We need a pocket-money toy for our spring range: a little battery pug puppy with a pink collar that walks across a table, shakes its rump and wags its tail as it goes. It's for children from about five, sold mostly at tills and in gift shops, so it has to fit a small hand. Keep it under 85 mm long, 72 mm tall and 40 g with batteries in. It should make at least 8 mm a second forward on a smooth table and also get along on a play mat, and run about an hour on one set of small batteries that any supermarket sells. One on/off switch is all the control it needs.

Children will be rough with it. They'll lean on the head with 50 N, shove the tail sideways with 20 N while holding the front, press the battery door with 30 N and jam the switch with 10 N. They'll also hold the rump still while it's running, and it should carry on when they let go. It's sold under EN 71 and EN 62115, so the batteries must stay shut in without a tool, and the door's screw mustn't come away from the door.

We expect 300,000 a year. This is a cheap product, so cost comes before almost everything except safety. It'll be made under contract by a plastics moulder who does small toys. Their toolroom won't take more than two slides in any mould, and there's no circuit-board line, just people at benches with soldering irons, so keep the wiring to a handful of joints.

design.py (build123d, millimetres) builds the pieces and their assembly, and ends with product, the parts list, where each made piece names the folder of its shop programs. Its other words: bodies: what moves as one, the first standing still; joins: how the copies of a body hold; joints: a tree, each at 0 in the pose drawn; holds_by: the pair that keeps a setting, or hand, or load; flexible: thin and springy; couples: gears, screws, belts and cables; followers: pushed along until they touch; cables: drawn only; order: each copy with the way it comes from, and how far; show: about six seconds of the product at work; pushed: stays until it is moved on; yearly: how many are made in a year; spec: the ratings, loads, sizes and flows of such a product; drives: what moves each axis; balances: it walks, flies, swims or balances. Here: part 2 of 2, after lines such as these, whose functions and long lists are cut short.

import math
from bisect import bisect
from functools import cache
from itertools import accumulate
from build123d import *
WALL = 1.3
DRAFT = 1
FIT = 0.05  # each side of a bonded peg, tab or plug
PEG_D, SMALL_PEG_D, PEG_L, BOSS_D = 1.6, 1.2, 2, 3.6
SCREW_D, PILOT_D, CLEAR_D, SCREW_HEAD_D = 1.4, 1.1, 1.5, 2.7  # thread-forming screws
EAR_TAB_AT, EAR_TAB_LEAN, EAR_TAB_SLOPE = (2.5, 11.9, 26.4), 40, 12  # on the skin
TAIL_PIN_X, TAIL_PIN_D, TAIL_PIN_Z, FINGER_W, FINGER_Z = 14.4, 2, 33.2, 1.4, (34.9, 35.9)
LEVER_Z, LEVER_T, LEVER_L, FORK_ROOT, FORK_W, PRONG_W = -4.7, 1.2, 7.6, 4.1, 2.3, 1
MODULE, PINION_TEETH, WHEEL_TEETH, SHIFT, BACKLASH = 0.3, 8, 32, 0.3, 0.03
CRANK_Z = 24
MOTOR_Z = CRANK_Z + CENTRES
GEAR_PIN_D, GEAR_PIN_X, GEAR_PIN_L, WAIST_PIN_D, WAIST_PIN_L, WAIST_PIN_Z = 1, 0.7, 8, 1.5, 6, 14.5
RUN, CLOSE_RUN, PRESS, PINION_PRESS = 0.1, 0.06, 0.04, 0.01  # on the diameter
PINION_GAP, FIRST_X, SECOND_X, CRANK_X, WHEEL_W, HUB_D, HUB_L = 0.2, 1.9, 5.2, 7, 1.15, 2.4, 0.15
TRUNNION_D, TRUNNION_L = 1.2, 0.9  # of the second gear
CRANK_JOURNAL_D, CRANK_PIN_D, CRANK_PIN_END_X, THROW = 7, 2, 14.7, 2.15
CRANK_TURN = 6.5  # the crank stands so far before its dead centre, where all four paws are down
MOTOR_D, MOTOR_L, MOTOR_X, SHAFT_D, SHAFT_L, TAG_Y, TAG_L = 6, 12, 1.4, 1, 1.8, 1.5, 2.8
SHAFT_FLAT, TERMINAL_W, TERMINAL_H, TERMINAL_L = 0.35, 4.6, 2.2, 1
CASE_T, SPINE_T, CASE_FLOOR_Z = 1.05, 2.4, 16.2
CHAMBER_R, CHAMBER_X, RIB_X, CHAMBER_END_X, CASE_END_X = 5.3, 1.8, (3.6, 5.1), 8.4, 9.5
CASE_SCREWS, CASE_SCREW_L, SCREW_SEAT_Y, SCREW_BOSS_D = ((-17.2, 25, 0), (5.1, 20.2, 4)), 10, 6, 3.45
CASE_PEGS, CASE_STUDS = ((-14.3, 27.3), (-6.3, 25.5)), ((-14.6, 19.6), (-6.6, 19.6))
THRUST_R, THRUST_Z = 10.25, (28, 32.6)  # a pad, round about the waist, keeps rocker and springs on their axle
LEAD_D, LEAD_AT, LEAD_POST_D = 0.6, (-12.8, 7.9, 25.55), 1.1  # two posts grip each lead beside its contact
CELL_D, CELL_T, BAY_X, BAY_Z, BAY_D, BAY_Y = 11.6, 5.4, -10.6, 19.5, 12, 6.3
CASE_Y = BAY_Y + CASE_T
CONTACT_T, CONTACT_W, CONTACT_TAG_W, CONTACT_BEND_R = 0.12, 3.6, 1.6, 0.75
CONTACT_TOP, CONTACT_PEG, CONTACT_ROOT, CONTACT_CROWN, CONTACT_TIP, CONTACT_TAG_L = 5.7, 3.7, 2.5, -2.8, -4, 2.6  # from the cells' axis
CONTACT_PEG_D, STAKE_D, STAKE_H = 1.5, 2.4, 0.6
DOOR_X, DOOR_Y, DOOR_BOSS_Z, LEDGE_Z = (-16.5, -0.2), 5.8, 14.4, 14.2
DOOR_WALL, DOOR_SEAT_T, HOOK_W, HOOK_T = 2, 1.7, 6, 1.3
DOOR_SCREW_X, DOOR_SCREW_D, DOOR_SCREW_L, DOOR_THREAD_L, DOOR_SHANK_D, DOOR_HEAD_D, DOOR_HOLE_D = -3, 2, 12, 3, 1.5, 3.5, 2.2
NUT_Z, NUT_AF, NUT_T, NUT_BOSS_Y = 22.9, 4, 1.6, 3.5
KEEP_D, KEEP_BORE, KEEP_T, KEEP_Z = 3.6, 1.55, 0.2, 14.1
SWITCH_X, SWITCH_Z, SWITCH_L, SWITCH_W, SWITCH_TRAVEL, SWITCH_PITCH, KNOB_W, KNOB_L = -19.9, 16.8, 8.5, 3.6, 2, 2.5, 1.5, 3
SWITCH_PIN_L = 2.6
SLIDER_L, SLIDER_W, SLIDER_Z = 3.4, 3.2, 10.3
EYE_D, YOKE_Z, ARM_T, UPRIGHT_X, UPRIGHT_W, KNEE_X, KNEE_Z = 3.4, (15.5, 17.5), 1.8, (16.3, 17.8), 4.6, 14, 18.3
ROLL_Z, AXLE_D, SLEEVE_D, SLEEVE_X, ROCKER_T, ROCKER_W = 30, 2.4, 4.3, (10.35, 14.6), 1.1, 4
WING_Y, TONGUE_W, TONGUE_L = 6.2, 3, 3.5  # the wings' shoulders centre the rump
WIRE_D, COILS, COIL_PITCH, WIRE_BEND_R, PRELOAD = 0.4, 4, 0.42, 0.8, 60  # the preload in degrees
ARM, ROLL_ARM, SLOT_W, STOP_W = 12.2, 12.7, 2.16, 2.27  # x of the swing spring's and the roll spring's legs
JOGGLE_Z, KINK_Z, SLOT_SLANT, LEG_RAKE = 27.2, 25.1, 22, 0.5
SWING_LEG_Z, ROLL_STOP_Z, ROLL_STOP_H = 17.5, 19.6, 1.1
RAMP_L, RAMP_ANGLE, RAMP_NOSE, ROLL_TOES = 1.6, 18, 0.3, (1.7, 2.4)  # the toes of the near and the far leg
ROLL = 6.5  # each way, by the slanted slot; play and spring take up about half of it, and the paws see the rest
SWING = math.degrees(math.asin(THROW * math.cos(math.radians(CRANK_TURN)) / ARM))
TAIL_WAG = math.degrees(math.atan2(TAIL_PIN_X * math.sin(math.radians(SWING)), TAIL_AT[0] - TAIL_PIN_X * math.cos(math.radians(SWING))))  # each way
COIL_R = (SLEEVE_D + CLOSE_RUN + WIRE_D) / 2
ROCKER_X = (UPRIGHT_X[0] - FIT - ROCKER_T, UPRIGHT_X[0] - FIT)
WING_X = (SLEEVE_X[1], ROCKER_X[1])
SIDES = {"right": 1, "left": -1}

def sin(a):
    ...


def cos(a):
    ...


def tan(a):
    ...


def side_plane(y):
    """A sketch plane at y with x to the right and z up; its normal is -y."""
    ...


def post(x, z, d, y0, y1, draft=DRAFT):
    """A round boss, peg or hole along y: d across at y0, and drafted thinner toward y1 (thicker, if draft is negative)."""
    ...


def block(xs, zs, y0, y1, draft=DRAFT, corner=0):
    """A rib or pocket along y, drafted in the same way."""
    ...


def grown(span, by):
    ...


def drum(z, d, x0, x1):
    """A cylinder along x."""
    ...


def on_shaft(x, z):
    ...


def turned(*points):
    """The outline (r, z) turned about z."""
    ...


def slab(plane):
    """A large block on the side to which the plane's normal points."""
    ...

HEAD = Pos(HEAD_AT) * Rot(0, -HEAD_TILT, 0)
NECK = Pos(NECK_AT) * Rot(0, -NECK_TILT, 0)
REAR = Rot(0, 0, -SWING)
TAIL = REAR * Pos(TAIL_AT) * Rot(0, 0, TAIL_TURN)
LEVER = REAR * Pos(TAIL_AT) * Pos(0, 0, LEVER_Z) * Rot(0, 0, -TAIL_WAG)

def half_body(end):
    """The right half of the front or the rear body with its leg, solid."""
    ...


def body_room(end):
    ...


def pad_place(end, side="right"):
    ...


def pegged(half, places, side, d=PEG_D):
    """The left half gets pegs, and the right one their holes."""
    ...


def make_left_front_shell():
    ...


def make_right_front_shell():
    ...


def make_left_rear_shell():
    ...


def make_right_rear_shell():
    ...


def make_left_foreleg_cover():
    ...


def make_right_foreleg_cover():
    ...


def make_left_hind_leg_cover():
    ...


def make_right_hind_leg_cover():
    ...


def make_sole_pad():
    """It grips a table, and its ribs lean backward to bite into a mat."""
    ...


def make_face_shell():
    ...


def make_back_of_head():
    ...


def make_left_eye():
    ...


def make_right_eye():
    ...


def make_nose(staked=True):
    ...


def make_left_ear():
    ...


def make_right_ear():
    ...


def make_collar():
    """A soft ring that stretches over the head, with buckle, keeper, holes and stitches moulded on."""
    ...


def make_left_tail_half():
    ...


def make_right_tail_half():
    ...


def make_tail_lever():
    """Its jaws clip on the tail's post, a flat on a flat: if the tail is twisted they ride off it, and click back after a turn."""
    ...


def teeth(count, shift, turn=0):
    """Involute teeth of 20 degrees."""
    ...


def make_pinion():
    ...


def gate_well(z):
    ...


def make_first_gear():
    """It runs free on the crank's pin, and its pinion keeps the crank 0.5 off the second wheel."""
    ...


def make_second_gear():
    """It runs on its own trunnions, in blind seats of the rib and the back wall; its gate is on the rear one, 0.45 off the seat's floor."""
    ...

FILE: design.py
def make_crank_gear():
    """It runs by its journal in the back wall of the case, and by the steel pin that is pressed into it in the front wall."""
    shoulder, face, r = CHAMBER_END_X - 1.5 * RUN - CRANK_X, CASE_END_X + FIT - CRANK_X, CRANK_JOURNAL_D / 2
    pin_end, pin_r = CRANK_PIN_END_X - CRANK_X, CRANK_PIN_D / 2
    with BuildPart() as crank:
        extrude(teeth(WHEEL_TEETH, -SHIFT, 0.5), WHEEL_W, dir=(0, 0, 1))
        add(turned((0, WHEEL_W), (r + 0.4, WHEEL_W), (r + 0.4, shoulder), (r, shoulder), (r, face), (0, face)))
        with Locations((-THROW * sin(CRANK_TURN), -THROW * cos(CRANK_TURN))):
            add(turned((0, face), (pin_r, face), (pin_r, pin_end - 0.2), (pin_r - 0.2, pin_end), (0, pin_end)))
        fillet(crank.faces().filter_by(Plane.XY).group_by(Axis.Z)[-2][0].inner_wires()[0].edges(), 0.3)
        with BuildSketch():  # the pin crushes six flats, and hardly stretches the hub
            RegularPolygon((GEAR_PIN_D - PRESS) / 2, 6, major_radius=False)
        extrude(amount=GEAR_PIN_X + GEAR_PIN_L - CRANK_X, mode=Mode.SUBTRACT)
        add(gate_well(0), mode=Mode.SUBTRACT)
    return crank.part


def leg_stop(x0, x1, height):
    """A rib along x, with a lead-in at its nose, on which the legs of a spring rest."""
    with BuildPart() as rib:
        with BuildSketch(Plane.YZ.offset(x1)):
            Rectangle(STOP_W, height)
        extrude(amount=x0 - x1, taper=0.6 * DRAFT)
        chamfer(rib.faces().sort_by(Axis.X)[0].edges().filter_by(Axis.Z), 0.35)
    return rib.part


def axle_r(x):
    """The axle tapers like the drafted bore of the rocker."""
    return AXLE_D / 2 - (UPRIGHT_X[0] - x) * tan(0.6 * DRAFT)


def make_yoke():
    """It swings with the waist pin, reaches round behind the crank pin, and carries the rear body on its axle."""
    (low, high), (front, back) = YOKE_Z, UPRIGHT_X
    with BuildPart() as yoke:
        with BuildSketch(Plane.XY.offset(low)):
            Circle(EYE_D / 2)
        extrude(amount=high - low)
        with BuildSketch(Plane.XZ):
            Polygon((0, low), (KNEE_X, low), (back, KNEE_Z - 1), (back, KNEE_Z + 1), (front, KNEE_Z + 1), (front, KNEE_Z), (KNEE_X, KNEE_Z),
                    (KNEE_X - 0.6, low + ARM_T), (0, low + ARM_T), align=None)
        extrude(amount=EYE_D / 2, both=True)
        with BuildSketch(Plane.YZ.offset(front)):
            with Locations((0, KNEE_Z)):
                Rectangle(UPRIGHT_W, ROLL_Z + AXLE_D / 2 + 0.3 - KNEE_Z, align=(Align.CENTER, Align.MIN))
            chamfer(vertices().group_by(Axis.Y)[-1], 0.9)
        extrude(amount=back - front)
        with BuildSketch(Plane.XY.offset(low + ARM_T)):  # the stop of the swing spring
            crest_x, crest_y = ARM - RAMP_L, STOP_W / 2 + RAMP_L * tan(RAMP_ANGLE)
            flank = ((KNEE_X, STOP_W / 2), (ARM, STOP_W / 2), (crest_x, crest_y), (crest_x - RAMP_NOSE, crest_y - RAMP_NOSE))
            Polygon(*flank, *((x, -y) for x, y in flank[::-1]), align=None)
        extrude(amount=KNEE_Z - low - ARM_T)
        with Locations(on_shaft(0, ROLL_Z)):
            tip = SLEEVE_X[0] + 2 * RUN
            add(turned((0, tip), (axle_r(tip) - 0.3, tip), (axle_r(tip + 0.3), tip + 0.3), (axle_r(front), front), (0, front)))
        add(turned((0, low), (WAIST_PIN_D / 2 + 0.2, low), ((WAIST_PIN_D - PRESS) / 2, low + 0.22), ((WAIST_PIN_D - PRESS) / 2, high), (0, high)), mode=Mode.SUBTRACT)
    return yoke.part


def slot_middle(z, slant):
    """y of the middle of a spring's slot: upright above the kink, and slanted through the crank's axis below it."""
    return (min(z, KINK_Z) - CRANK_Z) * tan(slant)


def make_rocker():
    """Both coils lie on its sleeve. The roll spring's legs rest on its stop and roll it, and with it the rear body, in which its tongues are bonded."""
    (front, back), tip = ROCKER_X, WING_Y + TONGUE_L
    stop = Pos(0, slot_middle(ROLL_STOP_Z, SLOT_SLANT), ROLL_STOP_Z) * Rot(-SLOT_SLANT, 0, 0)
    foot = [tuple((stop * Pos(0, way * STOP_W / 2, up * ROLL_STOP_H / 2)).position)[1:] for way, up in ((-1, 1), (-1, -1), (1, -1), (1, 1))]
    with BuildPart() as rocker:
        with BuildSketch(Plane.YZ.offset(WING_X[0])):
            with Locations((0, ROLL_Z)):
                Rectangle(2 * WING_Y, ROCKER_W)
                Rectangle(2 * tip, TONGUE_W)
            chamfer(vertices().filter_by(lambda v: abs(v.X) > tip - RUN), 0.6)
            with Locations((0, ROLL_Z)):
                Circle(COIL_R + WIRE_D / 2)
        extrude(amount=back - WING_X[0])
        with BuildSketch(Plane.YZ.offset(front)):  # the arm ends flush with the stop, so that the spring's toes lie along both
            Polygon((-ROCKER_W / 2, ROLL_Z), *foot, (ROCKER_W / 2, ROLL_Z), align=None)
        extrude(amount=ROCKER_T)
        with Locations(on_shaft(0, ROLL_Z)):
            (nose, shoulder), r, bore = SLEEVE_X, SLEEVE_D / 2, lambda x: axle_r(x) + RUN / 2
            thin = r - (shoulder - nose) * tan(0.6 * DRAFT)
            add(turned((0, nose), (thin - 0.15, nose), (thin, nose + 0.15), (r, shoulder), (0, shoulder)))
            add(turned((0, nose), (bore(nose), nose), (bore(back - 0.3), back - 0.3), (bore(back) + 0.3, back), (0, back)), mode=Mode.SUBTRACT)
        add(stop * leg_stop(ROLL_ARM - RUN, front, ROLL_STOP_H))
    return rocker.part


def spring_line(slant, tip_z, rake, toes=(0, 0)):
    """The middle of a spring's wire about its axle, with the slot at x = 0: the corners of each leg from the coil to the tip,
    and the angle of the coil between them. The far leg is joggled back to the plane of the near one."""
    half, legs, ends = (SLOT_W + WIRE_D) / 2, [], []
    for way, toe in zip((-1, 1), toes):
        y = slot_middle(ROLL_Z, slant) + way * half
        ends.append(a := math.degrees(math.asin((abs(y) + WIRE_BEND_R + RUN) / (COIL_R + WIRE_BEND_R + RUN))))
        run, x = (COIL_R * sin(a) - abs(y)) / cos(a), (way > 0) * (COILS - sum(ends) / 360) * COIL_PITCH
        rise = way * run * COIL_PITCH / (2 * math.pi * COIL_R)
        if way < 0:
            start = -rise
        corners = [(start + x, way * COIL_R * sin(a), -COIL_R * cos(a)), (start + x + rise, y, -COIL_R * cos(a) - run * sin(a))]
        corners += [(start + x + rise, y, JOGGLE_Z - ROLL_Z)] * (way > 0)
        corners += [(0, y, KINK_Z - way * half * tan(slant / 2) - ROLL_Z)] * (way > 0 or slant > 0)
        corners.append((rake, slot_middle(tip_z, slant) + way * half * cos(slant), tip_z - way * half * sin(slant) - ROLL_Z))
        corners += [(rake + toe, *corners[-1][1:])] * (toe > 0)
        legs.append([Vector(p) for p in corners])
    return legs, 360 * COILS - sum(ends)


def wire_spring(line):
    (near, far), angle = line
    with BuildPart() as spring:
        with BuildLine() as path:
            for leg in (near, far):
                FilletPolyline(*leg, radius=WIRE_BEND_R)
            add(Plane((near[0].X, 0, 0), x_dir=(0, near[0].Y, near[0].Z), z_dir=(1, 0, 0)) * Edge.make_helix(COIL_PITCH, COIL_PITCH * angle / 360, COIL_R, lefthand=True))
        with BuildSketch(Plane(near[-1], z_dir=near[-2] - near[-1])):
            Circle(WIRE_D / 2)
        sweep(path=path.wire())
    return spring.part


SWING_WIRE, ROLL_WIRE = spring_line(0, SWING_LEG_Z, 0), spring_line(SLOT_SLANT, ROLL_STOP_Z, LEG_RAKE, ROLL_TOES)


def make_swing_spring():
    return wire_spring(SWING_WIRE)


def make_roll_spring():
    return wire_spring(ROLL_WIRE)


def chamber(z, r, x0, x1):
    """Half a drum along x whose ends have draft."""
    return drum(z, 2 * r, x0 - 1, x1 + 1) & block((x0, x1), (z - 2 * r, z + 2 * r), 0, r + 1)


def bay(d, depth, floor):
    with BuildPart() as part:
        with BuildSketch(side_plane(0)), Locations((BAY_X, BAY_Z - 5)):
            SlotCenterToCenter(10, d, rotation=90)
        extrude(amount=-depth, taper=DRAFT)
        add(slab(Plane.YX.offset(-floor)), mode=Mode.SUBTRACT)
    return part.part

def case_half(side, staked=True):
    """Motor cradle, gear chamber, waist bearings, cell bay, nut pocket and switch pocket in one moulding.
    Its peg is heat-staked over the cell contact."""
    (low, high), clear, motor_end = YOKE_Z, EYE_D / 2 + 0.4, MOTOR_X - MOTOR_L
    outer_r, switch_x, switch_z = CHAMBER_R + CASE_T, (SWITCH_X - SWITCH_W / 2, SWITCH_X + SWITCH_W / 2), (SWITCH_Z, SWITCH_Z + SWITCH_W)
    bay_end, (lead_x, lead_y, lead_z) = BAY_X + BAY_D / 2, LEAD_AT
    with BuildPart() as case:
        with BuildSketch(side_plane(0)):  # the yoke slides in from behind, between the two waist bearings
            Polygon((bay_end + 0.1, DOOR_BOSS_Z), (CHAMBER_X, DOOR_BOSS_Z), (CHAMBER_X, low - 0.3), (CHAMBER_X - 0.3, low - FIT), (-clear, low - FIT), (-clear, high + FIT), (CHAMBER_X, high + FIT),
                    (CHAMBER_X, MOTOR_Z - 1.3), (BAY_X - 5, MOTOR_Z - 1.3), (BAY_X - 7.5, 24), (BAY_X - 7.5, BAY_Z), (bay_end + 0.1, BAY_Z), align=None)
        extrude(amount=SPINE_T, dir=(0, 1, 0))
        add(bay(BAY_D + 2 * CASE_T, CASE_Y, CASE_FLOOR_Z) - slab(Plane((0, 0, CASE_FLOOR_Z), z_dir=(0, tan(DRAFT), -1))))
        add(chamber(MOTOR_Z, MOTOR_D / 2 + CASE_T, motor_end - WALL, RIB_X[1]))
        add(chamber(CRANK_Z, outer_r, CHAMBER_X - CASE_T, CASE_END_X))
        add(chamber(MOTOR_Z, outer_r, RIB_X[1] - CASE_T, CASE_END_X))
        add(block((CHAMBER_END_X, THRUST_R + 1), THRUST_Z, 0, outer_r - 2) & Solid.make_cylinder(THRUST_R, 2 * MOTOR_Z))
        add(block((switch_x[0] - 1.2, BAY_X), grown(switch_z, 1.2), 0, SWITCH_L / 2 + 1.1))
        add(block((bay_end + 0.1, -clear), (DOOR_BOSS_Z, NUT_Z), SPINE_T, NUT_BOSS_Y))
        add(block(grown((DOOR_SCREW_X, DOOR_SCREW_X), NUT_AF / 2 + CASE_T), grown((NUT_Z, NUT_Z + NUT_T), CASE_T), SPINE_T, NUT_BOSS_Y - RUN))
        add([post(x, z, PEG_D, CASE_Y, CASE_Y + PEG_L) for x, z in CASE_STUDS])
        add([post(lead_x, lead_z + way * (LEAD_D + LEAD_POST_D) / 2, LEAD_POST_D, lead_y + LEAD_D, SPINE_T / 2, -DRAFT / 2) for way in (1, -1)])
        if side == "right":
            add(block((CHAMBER_END_X + 0.2, TAIL_PIN_X + TAIL_PIN_D / 2 + 0.2), FINGER_Z, 0, FINGER_W))
            with Locations((TAIL_PIN_X, 0, TAIL_PIN_Z)):
                Cylinder(TAIL_PIN_D / 2, FINGER_Z[1] - 0.2 - TAIL_PIN_Z, align=(Align.CENTER, Align.CENTER, Align.MIN))
        add(bay(BAY_D, BAY_Y, 10), mode=Mode.SUBTRACT)
        add(drum(MOTOR_Z, MOTOR_D + 0.02, motor_end - FIT, MOTOR_X), mode=Mode.SUBTRACT)
        add(drum(MOTOR_Z, MOTOR_D + 0.02, 0, RIB_X[0] - 1) & drum(CRANK_Z, 2 * CHAMBER_R, 0, RIB_X[1]), mode=Mode.SUBTRACT)
        add(drum(MOTOR_Z, 4.4, 0, RIB_X[0]), mode=Mode.SUBTRACT)
        add(block((motor_end - 2, 0), grown((MOTOR_Z, MOTOR_Z), TERMINAL_H / 2 + FIT), 0, TERMINAL_W / 2 + RUN, 0), mode=Mode.SUBTRACT)  # keys the motor
        add(chamber(CRANK_Z, CHAMBER_R, CHAMBER_X, CHAMBER_END_X) - block(RIB_X, (CRANK_Z + 2.2, 40), 0, 8, -DRAFT), mode=Mode.SUBTRACT)
        add(chamber(MOTOR_Z, CHAMBER_R, RIB_X[1], CHAMBER_END_X), mode=Mode.SUBTRACT)
        add([post(x, z, SCREW_BOSS_D, y, end, 0.6 * DRAFT) for x, z, y in CASE_SCREWS for end in (0, SCREW_SEAT_Y) if end != y])
        add(drum(CRANK_Z, CRANK_JOURNAL_D + RUN, CHAMBER_END_X - 1, CASE_END_X + 1), mode=Mode.SUBTRACT)
        add(drum(CRANK_Z, GEAR_PIN_D + CLOSE_RUN, GEAR_PIN_X - 0.4, CHAMBER_X + 1), mode=Mode.SUBTRACT)  # blind, so that the pin is trapped
        add(drum(MOTOR_Z, TRUNNION_D + CLOSE_RUN, RIB_X[1] - TRUNNION_L - RUN, CHAMBER_END_X + TRUNNION_L + 3 * RUN), mode=Mode.SUBTRACT)
        r = (WAIST_PIN_D + CLOSE_RUN) / 2
        add(turned((0, DOOR_BOSS_Z), (r + 0.2, DOOR_BOSS_Z), (r, DOOR_BOSS_Z + 0.2), (r, WAIST_PIN_Z + WAIST_PIN_L + 0.4), (0, WAIST_PIN_Z + WAIST_PIN_L + 0.4)), mode=Mode.SUBTRACT)
        with Locations((DOOR_SCREW_X, 0, DOOR_BOSS_Z)):
            r, depth = DOOR_HOLE_D / 2, DOOR_SCREW_L - DOOR_SEAT_T + 0.7
            add(turned((0, 0), (r + 0.2, 0), (r, 0.4), (r, depth), (0, depth)), mode=Mode.SUBTRACT)
        add(block((DOOR_SCREW_X, 0), grown(YOKE_Z, FIT), 0, r, 0), mode=Mode.SUBTRACT)
        with BuildSketch(Plane.XY.offset(NUT_Z)), Locations((DOOR_SCREW_X, 0)):
            RegularPolygon(NUT_AF / 2 + FIT, 6, major_radius=False, rotation=30)
        extrude(amount=NUT_T + RUN, mode=Mode.SUBTRACT)
        add(block(grown(switch_x, 0.1), grown(switch_z, 0.1), 0, SWITCH_L / 2 + FIT, DRAFT / 2), mode=Mode.SUBTRACT)
        add(block(grown((SWITCH_X, SWITCH_X), KNOB_W / 2 + 0.2), grown(switch_z, 2), 0, SWITCH_PITCH + 0.5), mode=Mode.SUBTRACT)
        add(block(grown((BAY_X, BAY_X), CONTACT_TAG_W / 2 + 0.2), (BAY_Z + CONTACT_TOP - 0.8, BAY_Z + CONTACT_TOP + 0.3), CASE_Y + 0.1, BAY_Y - 0.1), mode=Mode.SUBTRACT)
        foot_y = BAY_Y - CONTACT_T
        add(post(BAY_X, BAY_Z + CONTACT_PEG, CONTACT_PEG_D, BAY_Y, foot_y - (0 if staked else STAKE_H * (STAKE_D / CONTACT_PEG_D) ** 2), 0))
        if staked:
            add(post(BAY_X, BAY_Z + CONTACT_PEG, STAKE_D, foot_y, foot_y - STAKE_H, 0))
        d, depth = (CLEAR_D, SCREW_SEAT_Y) if side == "right" else (PILOT_D, CASE_SCREW_L - SCREW_SEAT_Y + 0.7)
        add([post(x, z, d, 0, depth, 0) for x, z, _ in CASE_SCREWS], mode=Mode.SUBTRACT)
    return pegged(case.part, CASE_PEGS, side, SMALL_PEG_D)


def make_left_case_half():
    return case_half("left")


def make_right_case_half():
    return case_half("right")


# Cells, door and switch

# The middle of the contact strip (y, z) from the cells' axis: tag, foot, leaf and lead-in
CONTACT_LINE = ((BAY_Y + CONTACT_TAG_L, CONTACT_TOP), (BAY_Y - CONTACT_T / 2, CONTACT_TOP), (BAY_Y - CONTACT_T / 2, CONTACT_ROOT),
                (CELL_T + CONTACT_T / 2 - 0.04, CONTACT_CROWN), (CELL_T + 0.9, CONTACT_TIP))


def make_cell_contact():
    with BuildPart() as contact:
        with BuildLine(Plane.YZ) as line:
            FilletPolyline(*CONTACT_LINE, radius=CONTACT_BEND_R + CONTACT_T / 2)
        with BuildSketch(Plane((0, *CONTACT_LINE[0]), x_dir=(1, 0, 0), z_dir=(0, 1, 0))):
            Rectangle(CONTACT_W, CONTACT_T)
        sweep(path=line.wire())
        with BuildSketch(Plane.XZ), Locations((0, CONTACT_TOP)):
            Rectangle(2 * CONTACT_W, 2 * (CONTACT_BEND_R + CONTACT_T))
            Rectangle(CONTACT_TAG_W, 2, mode=Mode.SUBTRACT)
        extrude(amount=-12, mode=Mode.SUBTRACT)
        add(post(0, CONTACT_PEG, CONTACT_PEG_D + RUN, 5, 7, 0), mode=Mode.SUBTRACT)
    return contact.part


def make_cell_door():
    """Cut from the belly: it hooks over the ledge in front and takes a captive screw behind."""
    (x0, x1), seat = (DOOR_X[0] + 0.15 + DOOR_Y * tan(DRAFT), DOOR_X[1] - 0.15 - DOOR_Y * tan(DRAFT)), DOOR_BOSS_Z - DOOR_SEAT_T
    with BuildPart() as outline:
        with BuildSketch(Plane.XY.offset(8)), Locations(((x0 + x1) / 2, 0)):
            RectangleRounded(x1 - x0, 2 * DOOR_Y - 0.3, 0.4)
        extrude(amount=DOOR_BOSS_Z - 8)
    skin, room = (outline.part & (part - slab(Plane.XZ)) for part in (half_body("fore"), body_room("fore")))
    with BuildPart() as hollow:
        with Locations((0, 0, DOOR_WALL - WALL)):
            add([room, room.mirror(Plane.XZ)])
        with Locations((DOOR_SCREW_X, 0, 12)):
            Cylinder(DOOR_HEAD_D / 2 + 1.2, 8, mode=Mode.SUBTRACT)
        with Locations((BAY_X, 0, BAY_Z - CELL_D / 2)):  # rib under the cells
            Box(1, 2 * DOOR_Y, 4, align=(Align.CENTER, Align.CENTER, Align.MAX), mode=Mode.SUBTRACT)
    with BuildPart() as door:
        add([skin, skin.mirror(Plane.XZ)])
        add(hollow.part, mode=Mode.SUBTRACT)
        with BuildSketch(Plane.XZ):
            Polygon((x0, 12.6), (x0 + HOOK_T, 12.6), (x0 + HOOK_T, LEDGE_Z + 1), (x0 - 0.5, LEDGE_Z + 1), (x0 - 1.2, LEDGE_Z + 0.8), (x0 - 1.2, LEDGE_Z + 0.1), (x0, LEDGE_Z + 0.1), align=None)
        extrude(amount=HOOK_W / 2, both=True)
        with Locations((DOOR_SCREW_X, 0, seat)):
            Cylinder(DOOR_HEAD_D / 2 + RUN, 5, align=(Align.CENTER, Align.CENTER, Align.MAX), mode=Mode.SUBTRACT)
            Cylinder(DOOR_HOLE_D / 2, 8, mode=Mode.SUBTRACT)
        with Locations((DOOR_SCREW_X, 0, KEEP_Z)):
            Cylinder(KEEP_D / 2 + FIT, 1, align=(Align.CENTER, Align.CENTER, Align.MIN), mode=Mode.SUBTRACT)
        add(post(BAY_X, BAY_Z, CELL_D + 3 * RUN, -BAY_Y, BAY_Y, 0), mode=Mode.SUBTRACT)
    return door.part


def make_switch_slider():
    with BuildPart() as slider:
        with BuildSketch(Plane.XY.offset(LEDGE_Z + 0.15)):
            RectangleRounded(SLIDER_W + 0.9, SLIDER_L + 2 * SWITCH_TRAVEL + 0.6, 1)
        extrude(amount=1.1)
        with BuildSketch(Plane.XY.offset(LEDGE_Z + 0.15)):
            RectangleRounded(SLIDER_W + 0.1, SLIDER_L, 0.5)
        extrude(amount=SLIDER_Z - LEDGE_Z - 0.15, taper=DRAFT / 2)
        fillet(slider.faces().sort_by(Axis.Z)[0].edges(), 0.3)
        with BuildSketch(Plane.XY.offset(LEDGE_Z + 1.25)):
            Rectangle(KNOB_W - PRESS, KNOB_W - PRESS)  # pushed on the knob of the switch; the flange traps it over the ledge
        extrude(amount=SWITCH_Z - KNOB_L - LEDGE_Z - 1.25, mode=Mode.SUBTRACT)
        chamfer(slider.faces().sort_by(Axis.Z)[-1].inner_wires()[0].edges(), 0.25)
    return slider.part


# Bought parts


def make_cell():
    """LR44; the plus face is at z = 0."""
    return turned((0, 0), (CELL_D / 2 - 0.3, 0), (CELL_D / 2, 0.3), (CELL_D / 2, CELL_T - 0.8), (CELL_D / 2 - 0.4, CELL_T - 0.4), (4.5, CELL_T - 0.4), (4.3, CELL_T), (0, CELL_T))


def make_motor():
    with BuildPart() as motor:
        add(turned((0, -MOTOR_L), (MOTOR_D / 2, -MOTOR_L), (MOTOR_D / 2, -0.3), (MOTOR_D / 2 - 0.3, 0), (SHAFT_D / 2 + 0.02, 0), (SHAFT_D / 2 + 0.02, -9), (0, -9)))
        with BuildSketch(Plane.XY.offset(-MOTOR_L)):
            Rectangle(TERMINAL_H, TERMINAL_W)
        extrude(amount=-TERMINAL_L)
        with BuildSketch(Plane.XY.offset(-MOTOR_L)), Locations((0, TAG_Y), (0, -TAG_Y)):
            Rectangle(0.2, 0.9)
        extrude(amount=-TAG_L)
    return motor.part


def make_motor_shaft():
    with BuildPart() as shaft:
        add(turned((0, -8.95), (SHAFT_D / 2, -8.95), (SHAFT_D / 2, SHAFT_L - 0.1), (SHAFT_D / 2 - 0.1, SHAFT_L), (0, SHAFT_L)))
        with Locations((SHAFT_FLAT, 0, PINION_GAP)):
            Box(1, 2, SHAFT_L, align=(Align.MIN, Align.CENTER, Align.MIN), mode=Mode.SUBTRACT)
    return shaft.part


def make_capacitor():
    with BuildPart() as capacitor:
        with Locations((0, 0, 2.4)):
            Box(1.6, 2 * TAG_Y + 1, 2.8)
        fillet(capacitor.edges(), 0.6)
        with Locations((0, TAG_Y), (0, -TAG_Y)):
            Cylinder(0.2, 1.8, align=(Align.CENTER, Align.CENTER, Align.MIN))
    return capacitor.part


def make_switch():
    with BuildPart() as switch:
        Box(SWITCH_W, SWITCH_L, SWITCH_W, align=(Align.CENTER, Align.CENTER, Align.MIN))
        Box(KNOB_W + 0.1, KNOB_W + SWITCH_TRAVEL, 1, align=(Align.CENTER, Align.CENTER, Align.MIN), mode=Mode.SUBTRACT)
        with Locations((0, 0, 1)):
            Box(KNOB_W + 0.9, KNOB_W + SWITCH_TRAVEL + 2, 1.1, align=(Align.CENTER, Align.CENTER, Align.MIN), mode=Mode.SUBTRACT)
        with Locations((0, 0, SWITCH_W)), GridLocations(0, SWITCH_PITCH, 1, 3):
            Box(0.8, 0.3, SWITCH_PIN_L, align=(Align.CENTER, Align.CENTER, Align.MIN))
    return switch.part


def make_switch_knob():
    with BuildPart() as knob:
        with Locations((0, 0, 1.05)):
            Box(KNOB_W, KNOB_W, KNOB_L + 1.05, align=(Align.CENTER, Align.CENTER, Align.MAX))
            Box(KNOB_W + 0.8, KNOB_W + 1.8, 1, align=(Align.CENTER, Align.CENTER, Align.MIN))
    return knob.part


def dowel(d, length):
    r = d / 2
    return turned((0, 0), (0.8 * r, 0), (r, 0.2 * r), (r, length - 0.2 * r), (0.8 * r, length), (0, length))


def screw(head_d, *shank):
    """A pan head with a cross recess, on a shank of this outline from the tip up."""
    with BuildPart() as part:
        r, high = head_d / 2, 0.4 * head_d
        add(turned(*shank, (r, 0), (r, 0.6 * high), (0.7 * r, high), (0, high)))
        with Locations((0, 0, high)), PolarLocations(0, 2, angular_range=180):
            Box(r, 0.4, high, mode=Mode.SUBTRACT)
    return part.part


def make_case_screw():
    r, tip = SCREW_D / 2, -CASE_SCREW_L
    return screw(SCREW_HEAD_D, (0, tip), (0.15, tip), (r, tip + 0.8 * SCREW_D), (r, 0))


def make_door_screw():
    """Threaded at its end only."""
    r, shank, tip = DOOR_SCREW_D / 2, DOOR_SHANK_D / 2, -DOOR_SCREW_L
    return screw(DOOR_HEAD_D, (0, tip), (shank, tip), (r, tip + 0.25), (r, tip + DOOR_THREAD_L), (shank, tip + DOOR_THREAD_L), (shank, 0))


def make_door_nut():
    with BuildPart() as nut:
        with BuildSketch():
            RegularPolygon(NUT_AF / 2, 6, major_radius=False)
            Circle(DOOR_SCREW_D / 2, mode=Mode.SUBTRACT)
        extrude(amount=NUT_T)
        add(turned((0, 0), (NUT_AF / 2, 0), (NUT_AF / 2 + 0.5, 0.4), (NUT_AF / 2 + 0.5, NUT_T - 0.4), (NUT_AF / 2, NUT_T), (0, NUT_T)), mode=Mode.INTERSECT)
    return nut.part


def make_retaining_washer():
    """Its three tabs spring over the thread once, and close on the shank."""
    with BuildPart() as washer:
        with BuildSketch():
            Circle(KEEP_D / 2)
            Circle(KEEP_BORE / 2, mode=Mode.SUBTRACT)
            with PolarLocations(0, 3):
                Rectangle(KEEP_D / 2 - 0.4, 0.5, align=(Align.MIN, Align.CENTER), mode=Mode.SUBTRACT)
        extrude(amount=KEEP_T)
    return washer.part


CONTACT_PLACES = [Pos(BAY_X, 0, BAY_Z) * Rot(0, 0, turn) for turn in (180, 0)]
TAG_X = MOTOR_X - MOTOR_L - TAG_L

if __name__ == "__main__":
    pad, cell, contact, case_screw = make_sole_pad(), make_cell(), make_cell_contact(), make_case_screw()
    assembly = Compound(children=[
        make_left_front_shell(),  # Left front shell-1
        make_right_front_shell(),  # Right front shell-1
        make_left_foreleg_cover(),  # Left foreleg cover-1
        make_right_foreleg_cover(),  # Right foreleg cover-1
        REAR * make_left_rear_shell(),  # Left rear shell-1
        REAR * make_right_rear_shell(),  # Right rear shell-1
        REAR * make_left_hind_leg_cover(),  # Left hind leg cover-1
        REAR * make_right_hind_leg_cover(),  # Right hind leg cover-1
        *[body * pad_place(end, side) * pad for end, body in (("fore", Pos()), ("hind", REAR)) for side in ("left", "right")],  # Sole pad
        HEAD * make_face_shell(),  # Face shell-1
        HEAD * make_back_of_head(),  # Back of head-1
        HEAD * make_left_eye(),  # Left eye-1
        HEAD * make_right_eye(),  # Right eye-1
        HEAD * make_nose(),  # Nose-1
        HEAD * make_left_ear(),  # Left ear-1
        HEAD * make_right_ear(),  # Right ear-1
        NECK * make_collar(),  # Collar-1
        TAIL * make_left_tail_half(),  # Left tail half-1
        TAIL * make_right_tail_half(),  # Right tail half-1
        LEVER * make_tail_lever(),  # Tail lever-1
        make_left_case_half(),  # Left case half-1
        make_right_case_half(),  # Right case half-1
        *[Pos(x, SCREW_SEAT_Y, z) * Rot(-90, 0, 0) * case_screw for x, z, _ in CASE_SCREWS],  # Case screw
        on_shaft(MOTOR_X, MOTOR_Z) * make_motor(),  # Motor-1
        on_shaft(MOTOR_X, MOTOR_Z) * make_motor_shaft(),  # Motor shaft-1
        Pos(TAG_X + 0.6, 0, MOTOR_Z + 0.1) * make_capacitor(),  # Capacitor-1
        on_shaft(MOTOR_X + PINION_GAP, MOTOR_Z) * make_pinion(),  # Pinion-1
        on_shaft(FIRST_X, CRANK_Z) * make_first_gear(),  # First gear-1
        on_shaft(SECOND_X, MOTOR_Z) * make_second_gear(),  # Second gear-1
        on_shaft(CRANK_X, CRANK_Z) * make_crank_gear(),  # Crank gear-1
        on_shaft(GEAR_PIN_X, CRANK_Z) * dowel(GEAR_PIN_D, GEAR_PIN_L),  # Lower gear pin-1
        Pos(0, 0, WAIST_PIN_Z) * dowel(WAIST_PIN_D, WAIST_PIN_L),  # Waist pin-1
        REAR * make_yoke(),  # Yoke-1
        REAR * make_rocker(),  # Rocker-1
        REAR * Pos(ARM, 0, ROLL_Z) * Rot(0, 0, 180) * make_swing_spring(),  # Swing spring-1
        REAR * Pos(ROLL_ARM, 0, ROLL_Z) * make_roll_spring(),  # Roll spring-1
        *[Pos(BAY_X, y, BAY_Z) * Rot(-90, 0, 0) * cell for y in (-CELL_T, 0)],  # Cell
        *[place * contact for place in CONTACT_PLACES],  # Cell contact
        make_cell_door(),  # Cell door-1
        Pos(DOOR_SCREW_X, 0, DOOR_BOSS_Z - DOOR_SEAT_T) * Rot(180, 0, 0) * make_door_screw(),  # Door screw-1
        Pos(DOOR_SCREW_X, 0, KEEP_Z) * make_retaining_washer(),  # Retaining washer-1
        Pos(DOOR_SCREW_X, 0, NUT_Z) * Rot(0, 0, 30) * make_door_nut(),  # Door nut-1
        Pos(SWITCH_X, 0, SWITCH_Z) * make_switch(),  # Switch-1
        Pos(SWITCH_X, -SWITCH_TRAVEL / 2, SWITCH_Z) * make_switch_knob(),  # Switch knob-1
        Pos(SWITCH_X, -SWITCH_TRAVEL / 2) * make_switch_slider(),  # Switch slider-1
    ])


def made(name, material, finish, **more):
    return name, {"folder": name.lower().replace(" ", "_"), "material": material, "finish": finish, **more}


def way(frame, *direction):
    return list(Vector((frame * Pos(direction)).position - frame.position))


def put(*copies, come=None, travel=25, **more):
    return {"put": [c if c[0] == "@" or c[-1].isdigit() else c + "-1" for c in copies], **({"from": come, "travel": travel} if come else {}), **more}


def group(name, *steps):
    return {"group": name, "steps": list(steps)}


def shell_group(side, end, frame, pad):
    body, leg = ("front", "foreleg") if end == "fore" else ("rear", "hind leg")
    return group(f"{side} {body}", put(f"{side.title()} {body} shell"), put(f"{side.title()} {leg} cover", come=way(frame, 0, -SIDES[side], 0)), put(f"Sole pad-{pad}", come=[0, 0, -1]))


CREAM, BROWN, AMBER = "#f5d9b0 plastic", "#4b3426 plastic", "#3d1606 plastic"
MOTOR_NAME = "coreless DC motor 6x12 3 V 0.06 A 0.18 W 18000 rpm"
SWITCH_NAME = "slide switch SPDT 8.5x3.6 0.5 A 50 V"
RATIO = WHEEL_TEETH / PINION_TEETH
X, Y, Z = [1, 0, 0], [0, 1, 0], [0, 0, 1]
(LEAD_X, LEAD_Y, LEAD_Z), PIN_Z = LEAD_AT, SWITCH_Z + SWITCH_W + SWITCH_PIN_L

product = {
    "name": "Walking toy pug",
    "yearly": 300000,
    "pieces": {
        **dict(made(f"{side} {piece}", "ABS", CREAM) for side in ("Left", "Right") for piece in ("front shell", "rear shell", "foreleg cover", "hind leg cover", "tail half")),
        **dict(made(piece, "ABS", CREAM) for piece in ("Face shell", "Back of head", "Cell door")),
        **dict(made(f"{side} ear", "TPU", BROWN) for side in ("Left", "Right")),
        **dict(made(f"{side} eye", "SAN", AMBER) for side in ("Left", "Right")),
        **dict(made(f"{side} case half", "ABS", "#d8d8d2 plastic", set=True) for side in ("Left", "Right")),
        **dict([made("Crank gear", "acetal (POM)", "white plastic"), made("Tail lever", "acetal (POM)", "white plastic", flexible=True), made("Rocker", "ABS", "white plastic")]),
        **dict(made(piece, "PA6", "#ece6d2 plastic") for piece in ("Pinion", "First gear", "Second gear", "Yoke")),
        **dict([made("Nose", "ABS", "black plastic", set=True), made("Collar", "TPE", "#ff5c93 plastic"), made("Sole pad", "TPU", CREAM), made("Switch slider", "ABS", "white plastic")]),
        **dict(made(piece, "spring steel", "zinc steel", flexible=True) for piece in ("Swing spring", "Roll spring")),
        "Cell contact": {"folder": "cell_contact", "material": "stainless spring steel 301", "finish": "nickel", "flexible": True},
        "Motor": {"bought": MOTOR_NAME, "material": "steel", "finish": "nickel", "grams": 1.6},
        "Motor shaft": {"bought": MOTOR_NAME, "material": "steel", "finish": "steel", "grams": 0.07},
        "Capacitor": {"bought": "ceramic capacitor 100 nF 50 V", "material": "ceramic", "finish": "#d9a441 paint", "grams": 0.05},
        "Switch": {"bought": SWITCH_NAME, "material": "steel", "finish": "nickel", "grams": 0.25},
        "Switch knob": {"bought": SWITCH_NAME, "material": "PA6", "finish": "black plastic", "grams": 0.02},
        "Cell": {"bought": "alkaline button cell LR44 (AG13) 1.5 V 120 mAh", "material": "steel", "finish": "nickel", "grams": 1.9},
        "Lower gear pin": {"bought": f"ISO2338 {GEAR_PIN_D}x{GEAR_PIN_L}"},
        "Waist pin": {"bought": f"ISO2338 {WAIST_PIN_D}x{WAIST_PIN_L}"},
        "Case screw": {"bought": f"TAPPING {SCREW_D}x{CASE_SCREW_L}"},
        "Door screw": {"bought": f"captive pan-head screw M{DOOR_SCREW_D}x{DOOR_SCREW_L}", "material": "steel", "finish": "zinc steel",
                       "threads": [{"male": True, "d": DOOR_SCREW_D, "pitch": 0.4, "from": [0, 0, DOOR_THREAD_L - DOOR_SCREW_L], "to": [0, 0, -DOOR_SCREW_L]}]},
        "Door nut": {"bought": f"ISO4032 M{DOOR_SCREW_D}"},
        "Retaining washer": {"bought": f"push-on retaining clip for M{DOOR_SCREW_D} captive screws", "material": "spring steel", "finish": "blackened steel", "flexible": True},
    },
    "bodies": {
        "front": [],
        "rotor": ["Motor shaft-1", "Pinion-1"],
        "first gear": ["First gear-1"],
        "second gear": ["Second gear-1"],
        "crank": ["Crank gear-1", "Lower gear pin-1"],
        "yoke": ["Yoke-1", "Waist pin-1", "Swing spring-1"],
        "rear": ["Rocker-1", "Roll spring-1", "Left rear shell-1", "Right rear shell-1", "Left hind leg cover-1", "Right hind leg cover-1", "Sole pad-3", "Sole pad-4"],
        "tail": ["Left tail half-1", "Right tail half-1", "Tail lever-1"],
        "slider": ["Switch knob-1", "Switch slider-1"],
    },
    "joins": [
        *([f"Left {piece}-1", f"Right {piece}-1", "glue"] for piece in ("front shell", "rear shell", "tail half")),
        *([f"{side} {leg} cover-1", f"{side} {body} shell-1", "glue"] for side in ("Left", "Right") for leg, body in (("foreleg", "front"), ("hind leg", "rear"))),
        *([f"{piece}-1", "Face shell-1", "glue"] for piece in ("Back of head", "Left eye", "Right eye")),
        *([f"{side} ear-1", "Back of head-1", "glue"] for side in ("Left", "Right")),
        *([f"Sole pad-{k + 1}", f"{shell} shell-1", "glue"] for k, shell in enumerate(("Left front", "Right front", "Left rear", "Right rear"))),
        *([f"{piece}-1", f"{side} front shell-1", "glue"] for side in ("Left", "Right") for piece in ("Face shell", "Back of head", f"{side} case half")),
        *(["Rocker-1", f"{side} rear shell-1", "glue"] for side in ("Left", "Right")),
        *(["Tail lever-1", f"{side} tail half-1", "clamp"] for side in ("Left", "Right")),  # a detent clutch of about 2 mN m
        ["Swing spring-1", "Yoke-1", "clamp"], ["Roll spring-1", "Rocker-1", "clamp"],
        ["Left case half-1", "Cell contact-1", "stake"], ["Right case half-1", "Cell contact-2", "stake"], ["Nose-1", "Face shell-1", "stake"],
        ["Pinion-1", "Motor shaft-1", "press"], ["Lower gear pin-1", "Crank gear-1", "press"], ["Waist pin-1", "Yoke-1", "press"],
        ["Switch slider-1", "Switch knob-1", "press"], ["Capacitor-1", "Motor-1", "solder"],
    ],
    "joints": [
        {"name": "crank", "type": "hinge", "on": "front", "moves": "crank", "at": [CRANK_X + 1, 0, CRANK_Z], "axis": X},
        {"name": "second gear", "type": "hinge", "on": "front", "moves": "second gear", "at": [SECOND_X + 1, 0, MOTOR_Z], "axis": X},
        {"name": "first gear", "type": "hinge", "on": "front", "moves": "first gear", "at": [FIRST_X + 1, 0, CRANK_Z], "axis": X},
        {"name": "rotor", "type": "hinge", "on": "front", "moves": "rotor", "at": [MOTOR_X, 0, MOTOR_Z], "axis": X},
        # The ranges of waist and tail are those that the crank gives; forced by hand, the springs open until the stops in the shells meet
        {"name": "waist swing", "type": "hinge", "on": "front", "moves": "yoke", "at": [0, 0, sum(YOKE_Z) / 2], "axis": Z, "range": [-0.5, 2 * SWING + 0.5]},
        {"name": "waist roll", "type": "hinge", "on": "yoke", "moves": "rear", "at": list((REAR * Pos(ROLL_ARM, 0, ROLL_Z)).position), "axis": way(REAR, *X), "range": [-ROLL - 1, ROLL + 1]},
        {"name": "tail", "type": "hinge", "on": "rear", "moves": "tail", "at": list((TAIL * Pos(0, 0, LEVER_Z / 2)).position), "axis": Z, "range": [-2, 2 * TAIL_WAG + 2]},
        {"name": "switch", "type": "slide", "on": "front", "moves": "slider", "at": [SWITCH_X, 0, SWITCH_Z], "axis": Y, "range": [0, SWITCH_TRAVEL], "holds_by": ["Switch knob-1", "Switch-1"]},
    ],
    "couples": [
        {"follows": "second gear", "drive": "crank", "ratio": -RATIO, "between": ["Second gear-1", "Crank gear-1"]},
        {"follows": "first gear", "drive": "second gear", "ratio": -RATIO, "between": ["First gear-1", "Second gear-1"]},
        {"follows": "rotor", "drive": "first gear", "ratio": -RATIO, "between": ["Pinion-1", "First gear-1"]},
    ],
    # While the rump swings to the right, the roll loads the left hind paw, which pushes back, and lifts the right one,
    # which steps forward; on the way back they change over. The crank turns right-handed about x; reversed, the dog backs.
    "followers": [
        {"joint": "waist swing", "between": ["Swing spring-1", "Crank gear-1"], "pushed": True},
        {"joint": "waist roll", "between": ["Roll spring-1", "Crank gear-1"], "pushed": True},
        {"joint": "tail", "between": ["Tail lever-1", "Right case half-1"], "pushed": True},
    ],
    # On the cells the motor runs at 15,000 rpm with 40 mA, gives 0.06 mN m at 60 mA and stalls at 0.21;
    # three stages pass 60% of that, times 64. Walking asks up to 1.5 mN m of the crank.
    "drives": [{"joint": "crank", "by": ["Motor-1", "Motor shaft-1"], "rated": 0.0023, "peak": 0.008, "speed": 1400}],
    "balances": True,
    # One rail: 3 V from two LR44 cells in series, up to 60 mA running and 0.17 A stalled, on 30 AWG leads.
    # The cells' own 6 ohms hold a short circuit to 0.5 A, so there is no fuse.
    # Plus contact (left) - red lead - slide switch - red lead - motor - black lead - minus contact (right).
    # The capacitor lies across the motor's tags. The switch is the stop; there is no board, brake or sensor.
    "cables": [
        {"d": LEAD_D, "finish": "red plastic", "through": [["front", [BAY_X, -LEAD_Y, LEAD_Z], [-1, 0, 0]], ["front", [LEAD_X, -LEAD_Y, LEAD_Z], [-1, 0, 0]], ["front", [-17.2, -7, 28], [-1, 0.6, 0.2]],
                                                           ["front", [SWITCH_X - 0.3, -3.4, 26], [0, 0.3, -1]], ["front", [SWITCH_X, -SWITCH_PITCH, PIN_Z], [0, 0, -1]]]},
        {"d": LEAD_D, "finish": "red plastic", "through": [["front", [SWITCH_X, 0, PIN_Z], Z], ["front", [SWITCH_X, 0, 26.5], Z], ["front", [-16, -1, MOTOR_Z], X], ["front", [TAG_X, -TAG_Y, MOTOR_Z], X]]},
        {"d": LEAD_D, "finish": "black plastic", "through": [["front", [TAG_X, TAG_Y, MOTOR_Z], [-1, 0, 0]], ["front", [-16.2, 4.6, 29.8], [0, 1, -0.2]], ["front", [-15.3, LEAD_Y - 0.2, 27.6], [0.3, 0.3, -1]],
                                                             ["front", [LEAD_X, LEAD_Y, LEAD_Z], X], ["front", [BAY_X, LEAD_Y, LEAD_Z], X]]},
    ],
    "order": [
        # The left case half lies open side up and is the nest: each shaft goes in as one piece, rolls into mesh, and rests in its own two seats
        group("motor", put("Motor", "Motor shaft"), put("Pinion", come=X), put("Capacitor", come=Z)),
        group("crank", put("Crank gear"), put("Lower gear pin", come=[-1, 0, 0]), put("First gear", come=[-1, 0, 0])),
        group("switch", put("Switch", "Switch knob"), put("Switch slider", come=[0, 0, -1])),
        group("case lid", put("Right case half"), put("Cell contact-2", come=[0, -1, 0])),
        group("waist", put("Rocker"), put("Roll spring", come=way(REAR, -1, 0, 0)), put("Swing spring", come=way(REAR, -1, 0, 0)), put("Yoke", come=way(REAR, *X))),
        group("drive", put("Left case half"), put("Cell contact-1", come=Y), put("@crank", come=Y), put("Second gear", come=Y), put("@motor", come=Y), put("@switch", come=Y),
              put("Door nut", come=Y), put("@case lid", come=Y), put("Case screw-1", "Case screw-2", come=Y), put("@waist", come=X), put("Waist pin", come=[0, 0, -1])),
        shell_group("left", "fore", Pos(), 1), shell_group("right", "fore", Pos(), 2), shell_group("left", "hind", REAR, 3), shell_group("right", "hind", REAR, 4),
        group("tail", put("Left tail half"), put("Right tail half", come=way(TAIL, *Y)), put("Tail lever", come=way(LEVER, -1, 0, 0))),
        group("face", put("Face shell"), put("Left eye", "Right eye", come=way(HEAD, *X)), put("Nose", come=way(HEAD, -1, 0, 0))),
        group("back of head", put("Back of head"), *(put(f"{side.title()} ear", come=way(HEAD, -cos(EAR_TAB_SLOPE), k * sin(EAR_TAB_SLOPE) * sin(EAR_TAB_LEAN), sin(EAR_TAB_SLOPE) * cos(EAR_TAB_LEAN)))
                                                     for side, k in SIDES.items())),
        group("door", put("Cell door"), put("Retaining washer", come=Z)),
        put("@left front"), put("@drive", come=Y), put("@right front", come=Y), put("@left rear", come=way(REAR, 0, -1, 0)),
        # The tail's fork is hooked on its pin, and the tail is swung down into the two half bearings of the left shell
        put("@tail", turn={"at": [TAIL_PIN_X, 0, TAIL_PIN_Z], "axis": Z, "angle": 45}, come=way(LEVER * Rot(0, 0, 45), *X)), put("@right rear", come=way(REAR, *Y)),
        put("@back of head", come=way(NECK, *X)), put("@face", come=way(HEAD, -1, 0, 0)),
        put("Cell-1", come=[0, 0, -1]), put("Cell-2", come=[0, 0, -1]),
        put("@door", turn={"at": [DOOR_X[0], 0, 12.3], "axis": Y, "angle": 15}, path=[[0.7, 0, -0.2], [0, 0, -20]]), put("Door screw", come=[0, 0, -1]),
        put("Collar", in_place="opened"),  # a closed ring that is stretched over the head
    ],
    "show": [{"move": {"switch": SWITCH_TRAVEL}, "seconds": 0.3}, {"move": {"switch": 0}, "seconds": 0.3},
             *({"move": {"crank": 180 * k}, "seconds": 0.45, "steady": True} for k in range(1, 13))],
    "spec": {
        "size": [77, None, 65], "grams": 32,  # the mass is an estimate
        "volts": 3, "watts": 0.18, "run_hours": 1,
        # A child's hand: on the head, the tail, the door and the switch
        "loads": [{"on": "Face shell-1", "newtons": 50, "way": [0, 0, -1]}, {"on": "Right tail half-1", "newtons": 20, "way": Y},
                  {"on": "Cell door-1", "newtons": 30, "way": Z}, {"on": "Switch slider-1", "newtons": 10, "way": [0, -1, 0]}],
    },
}
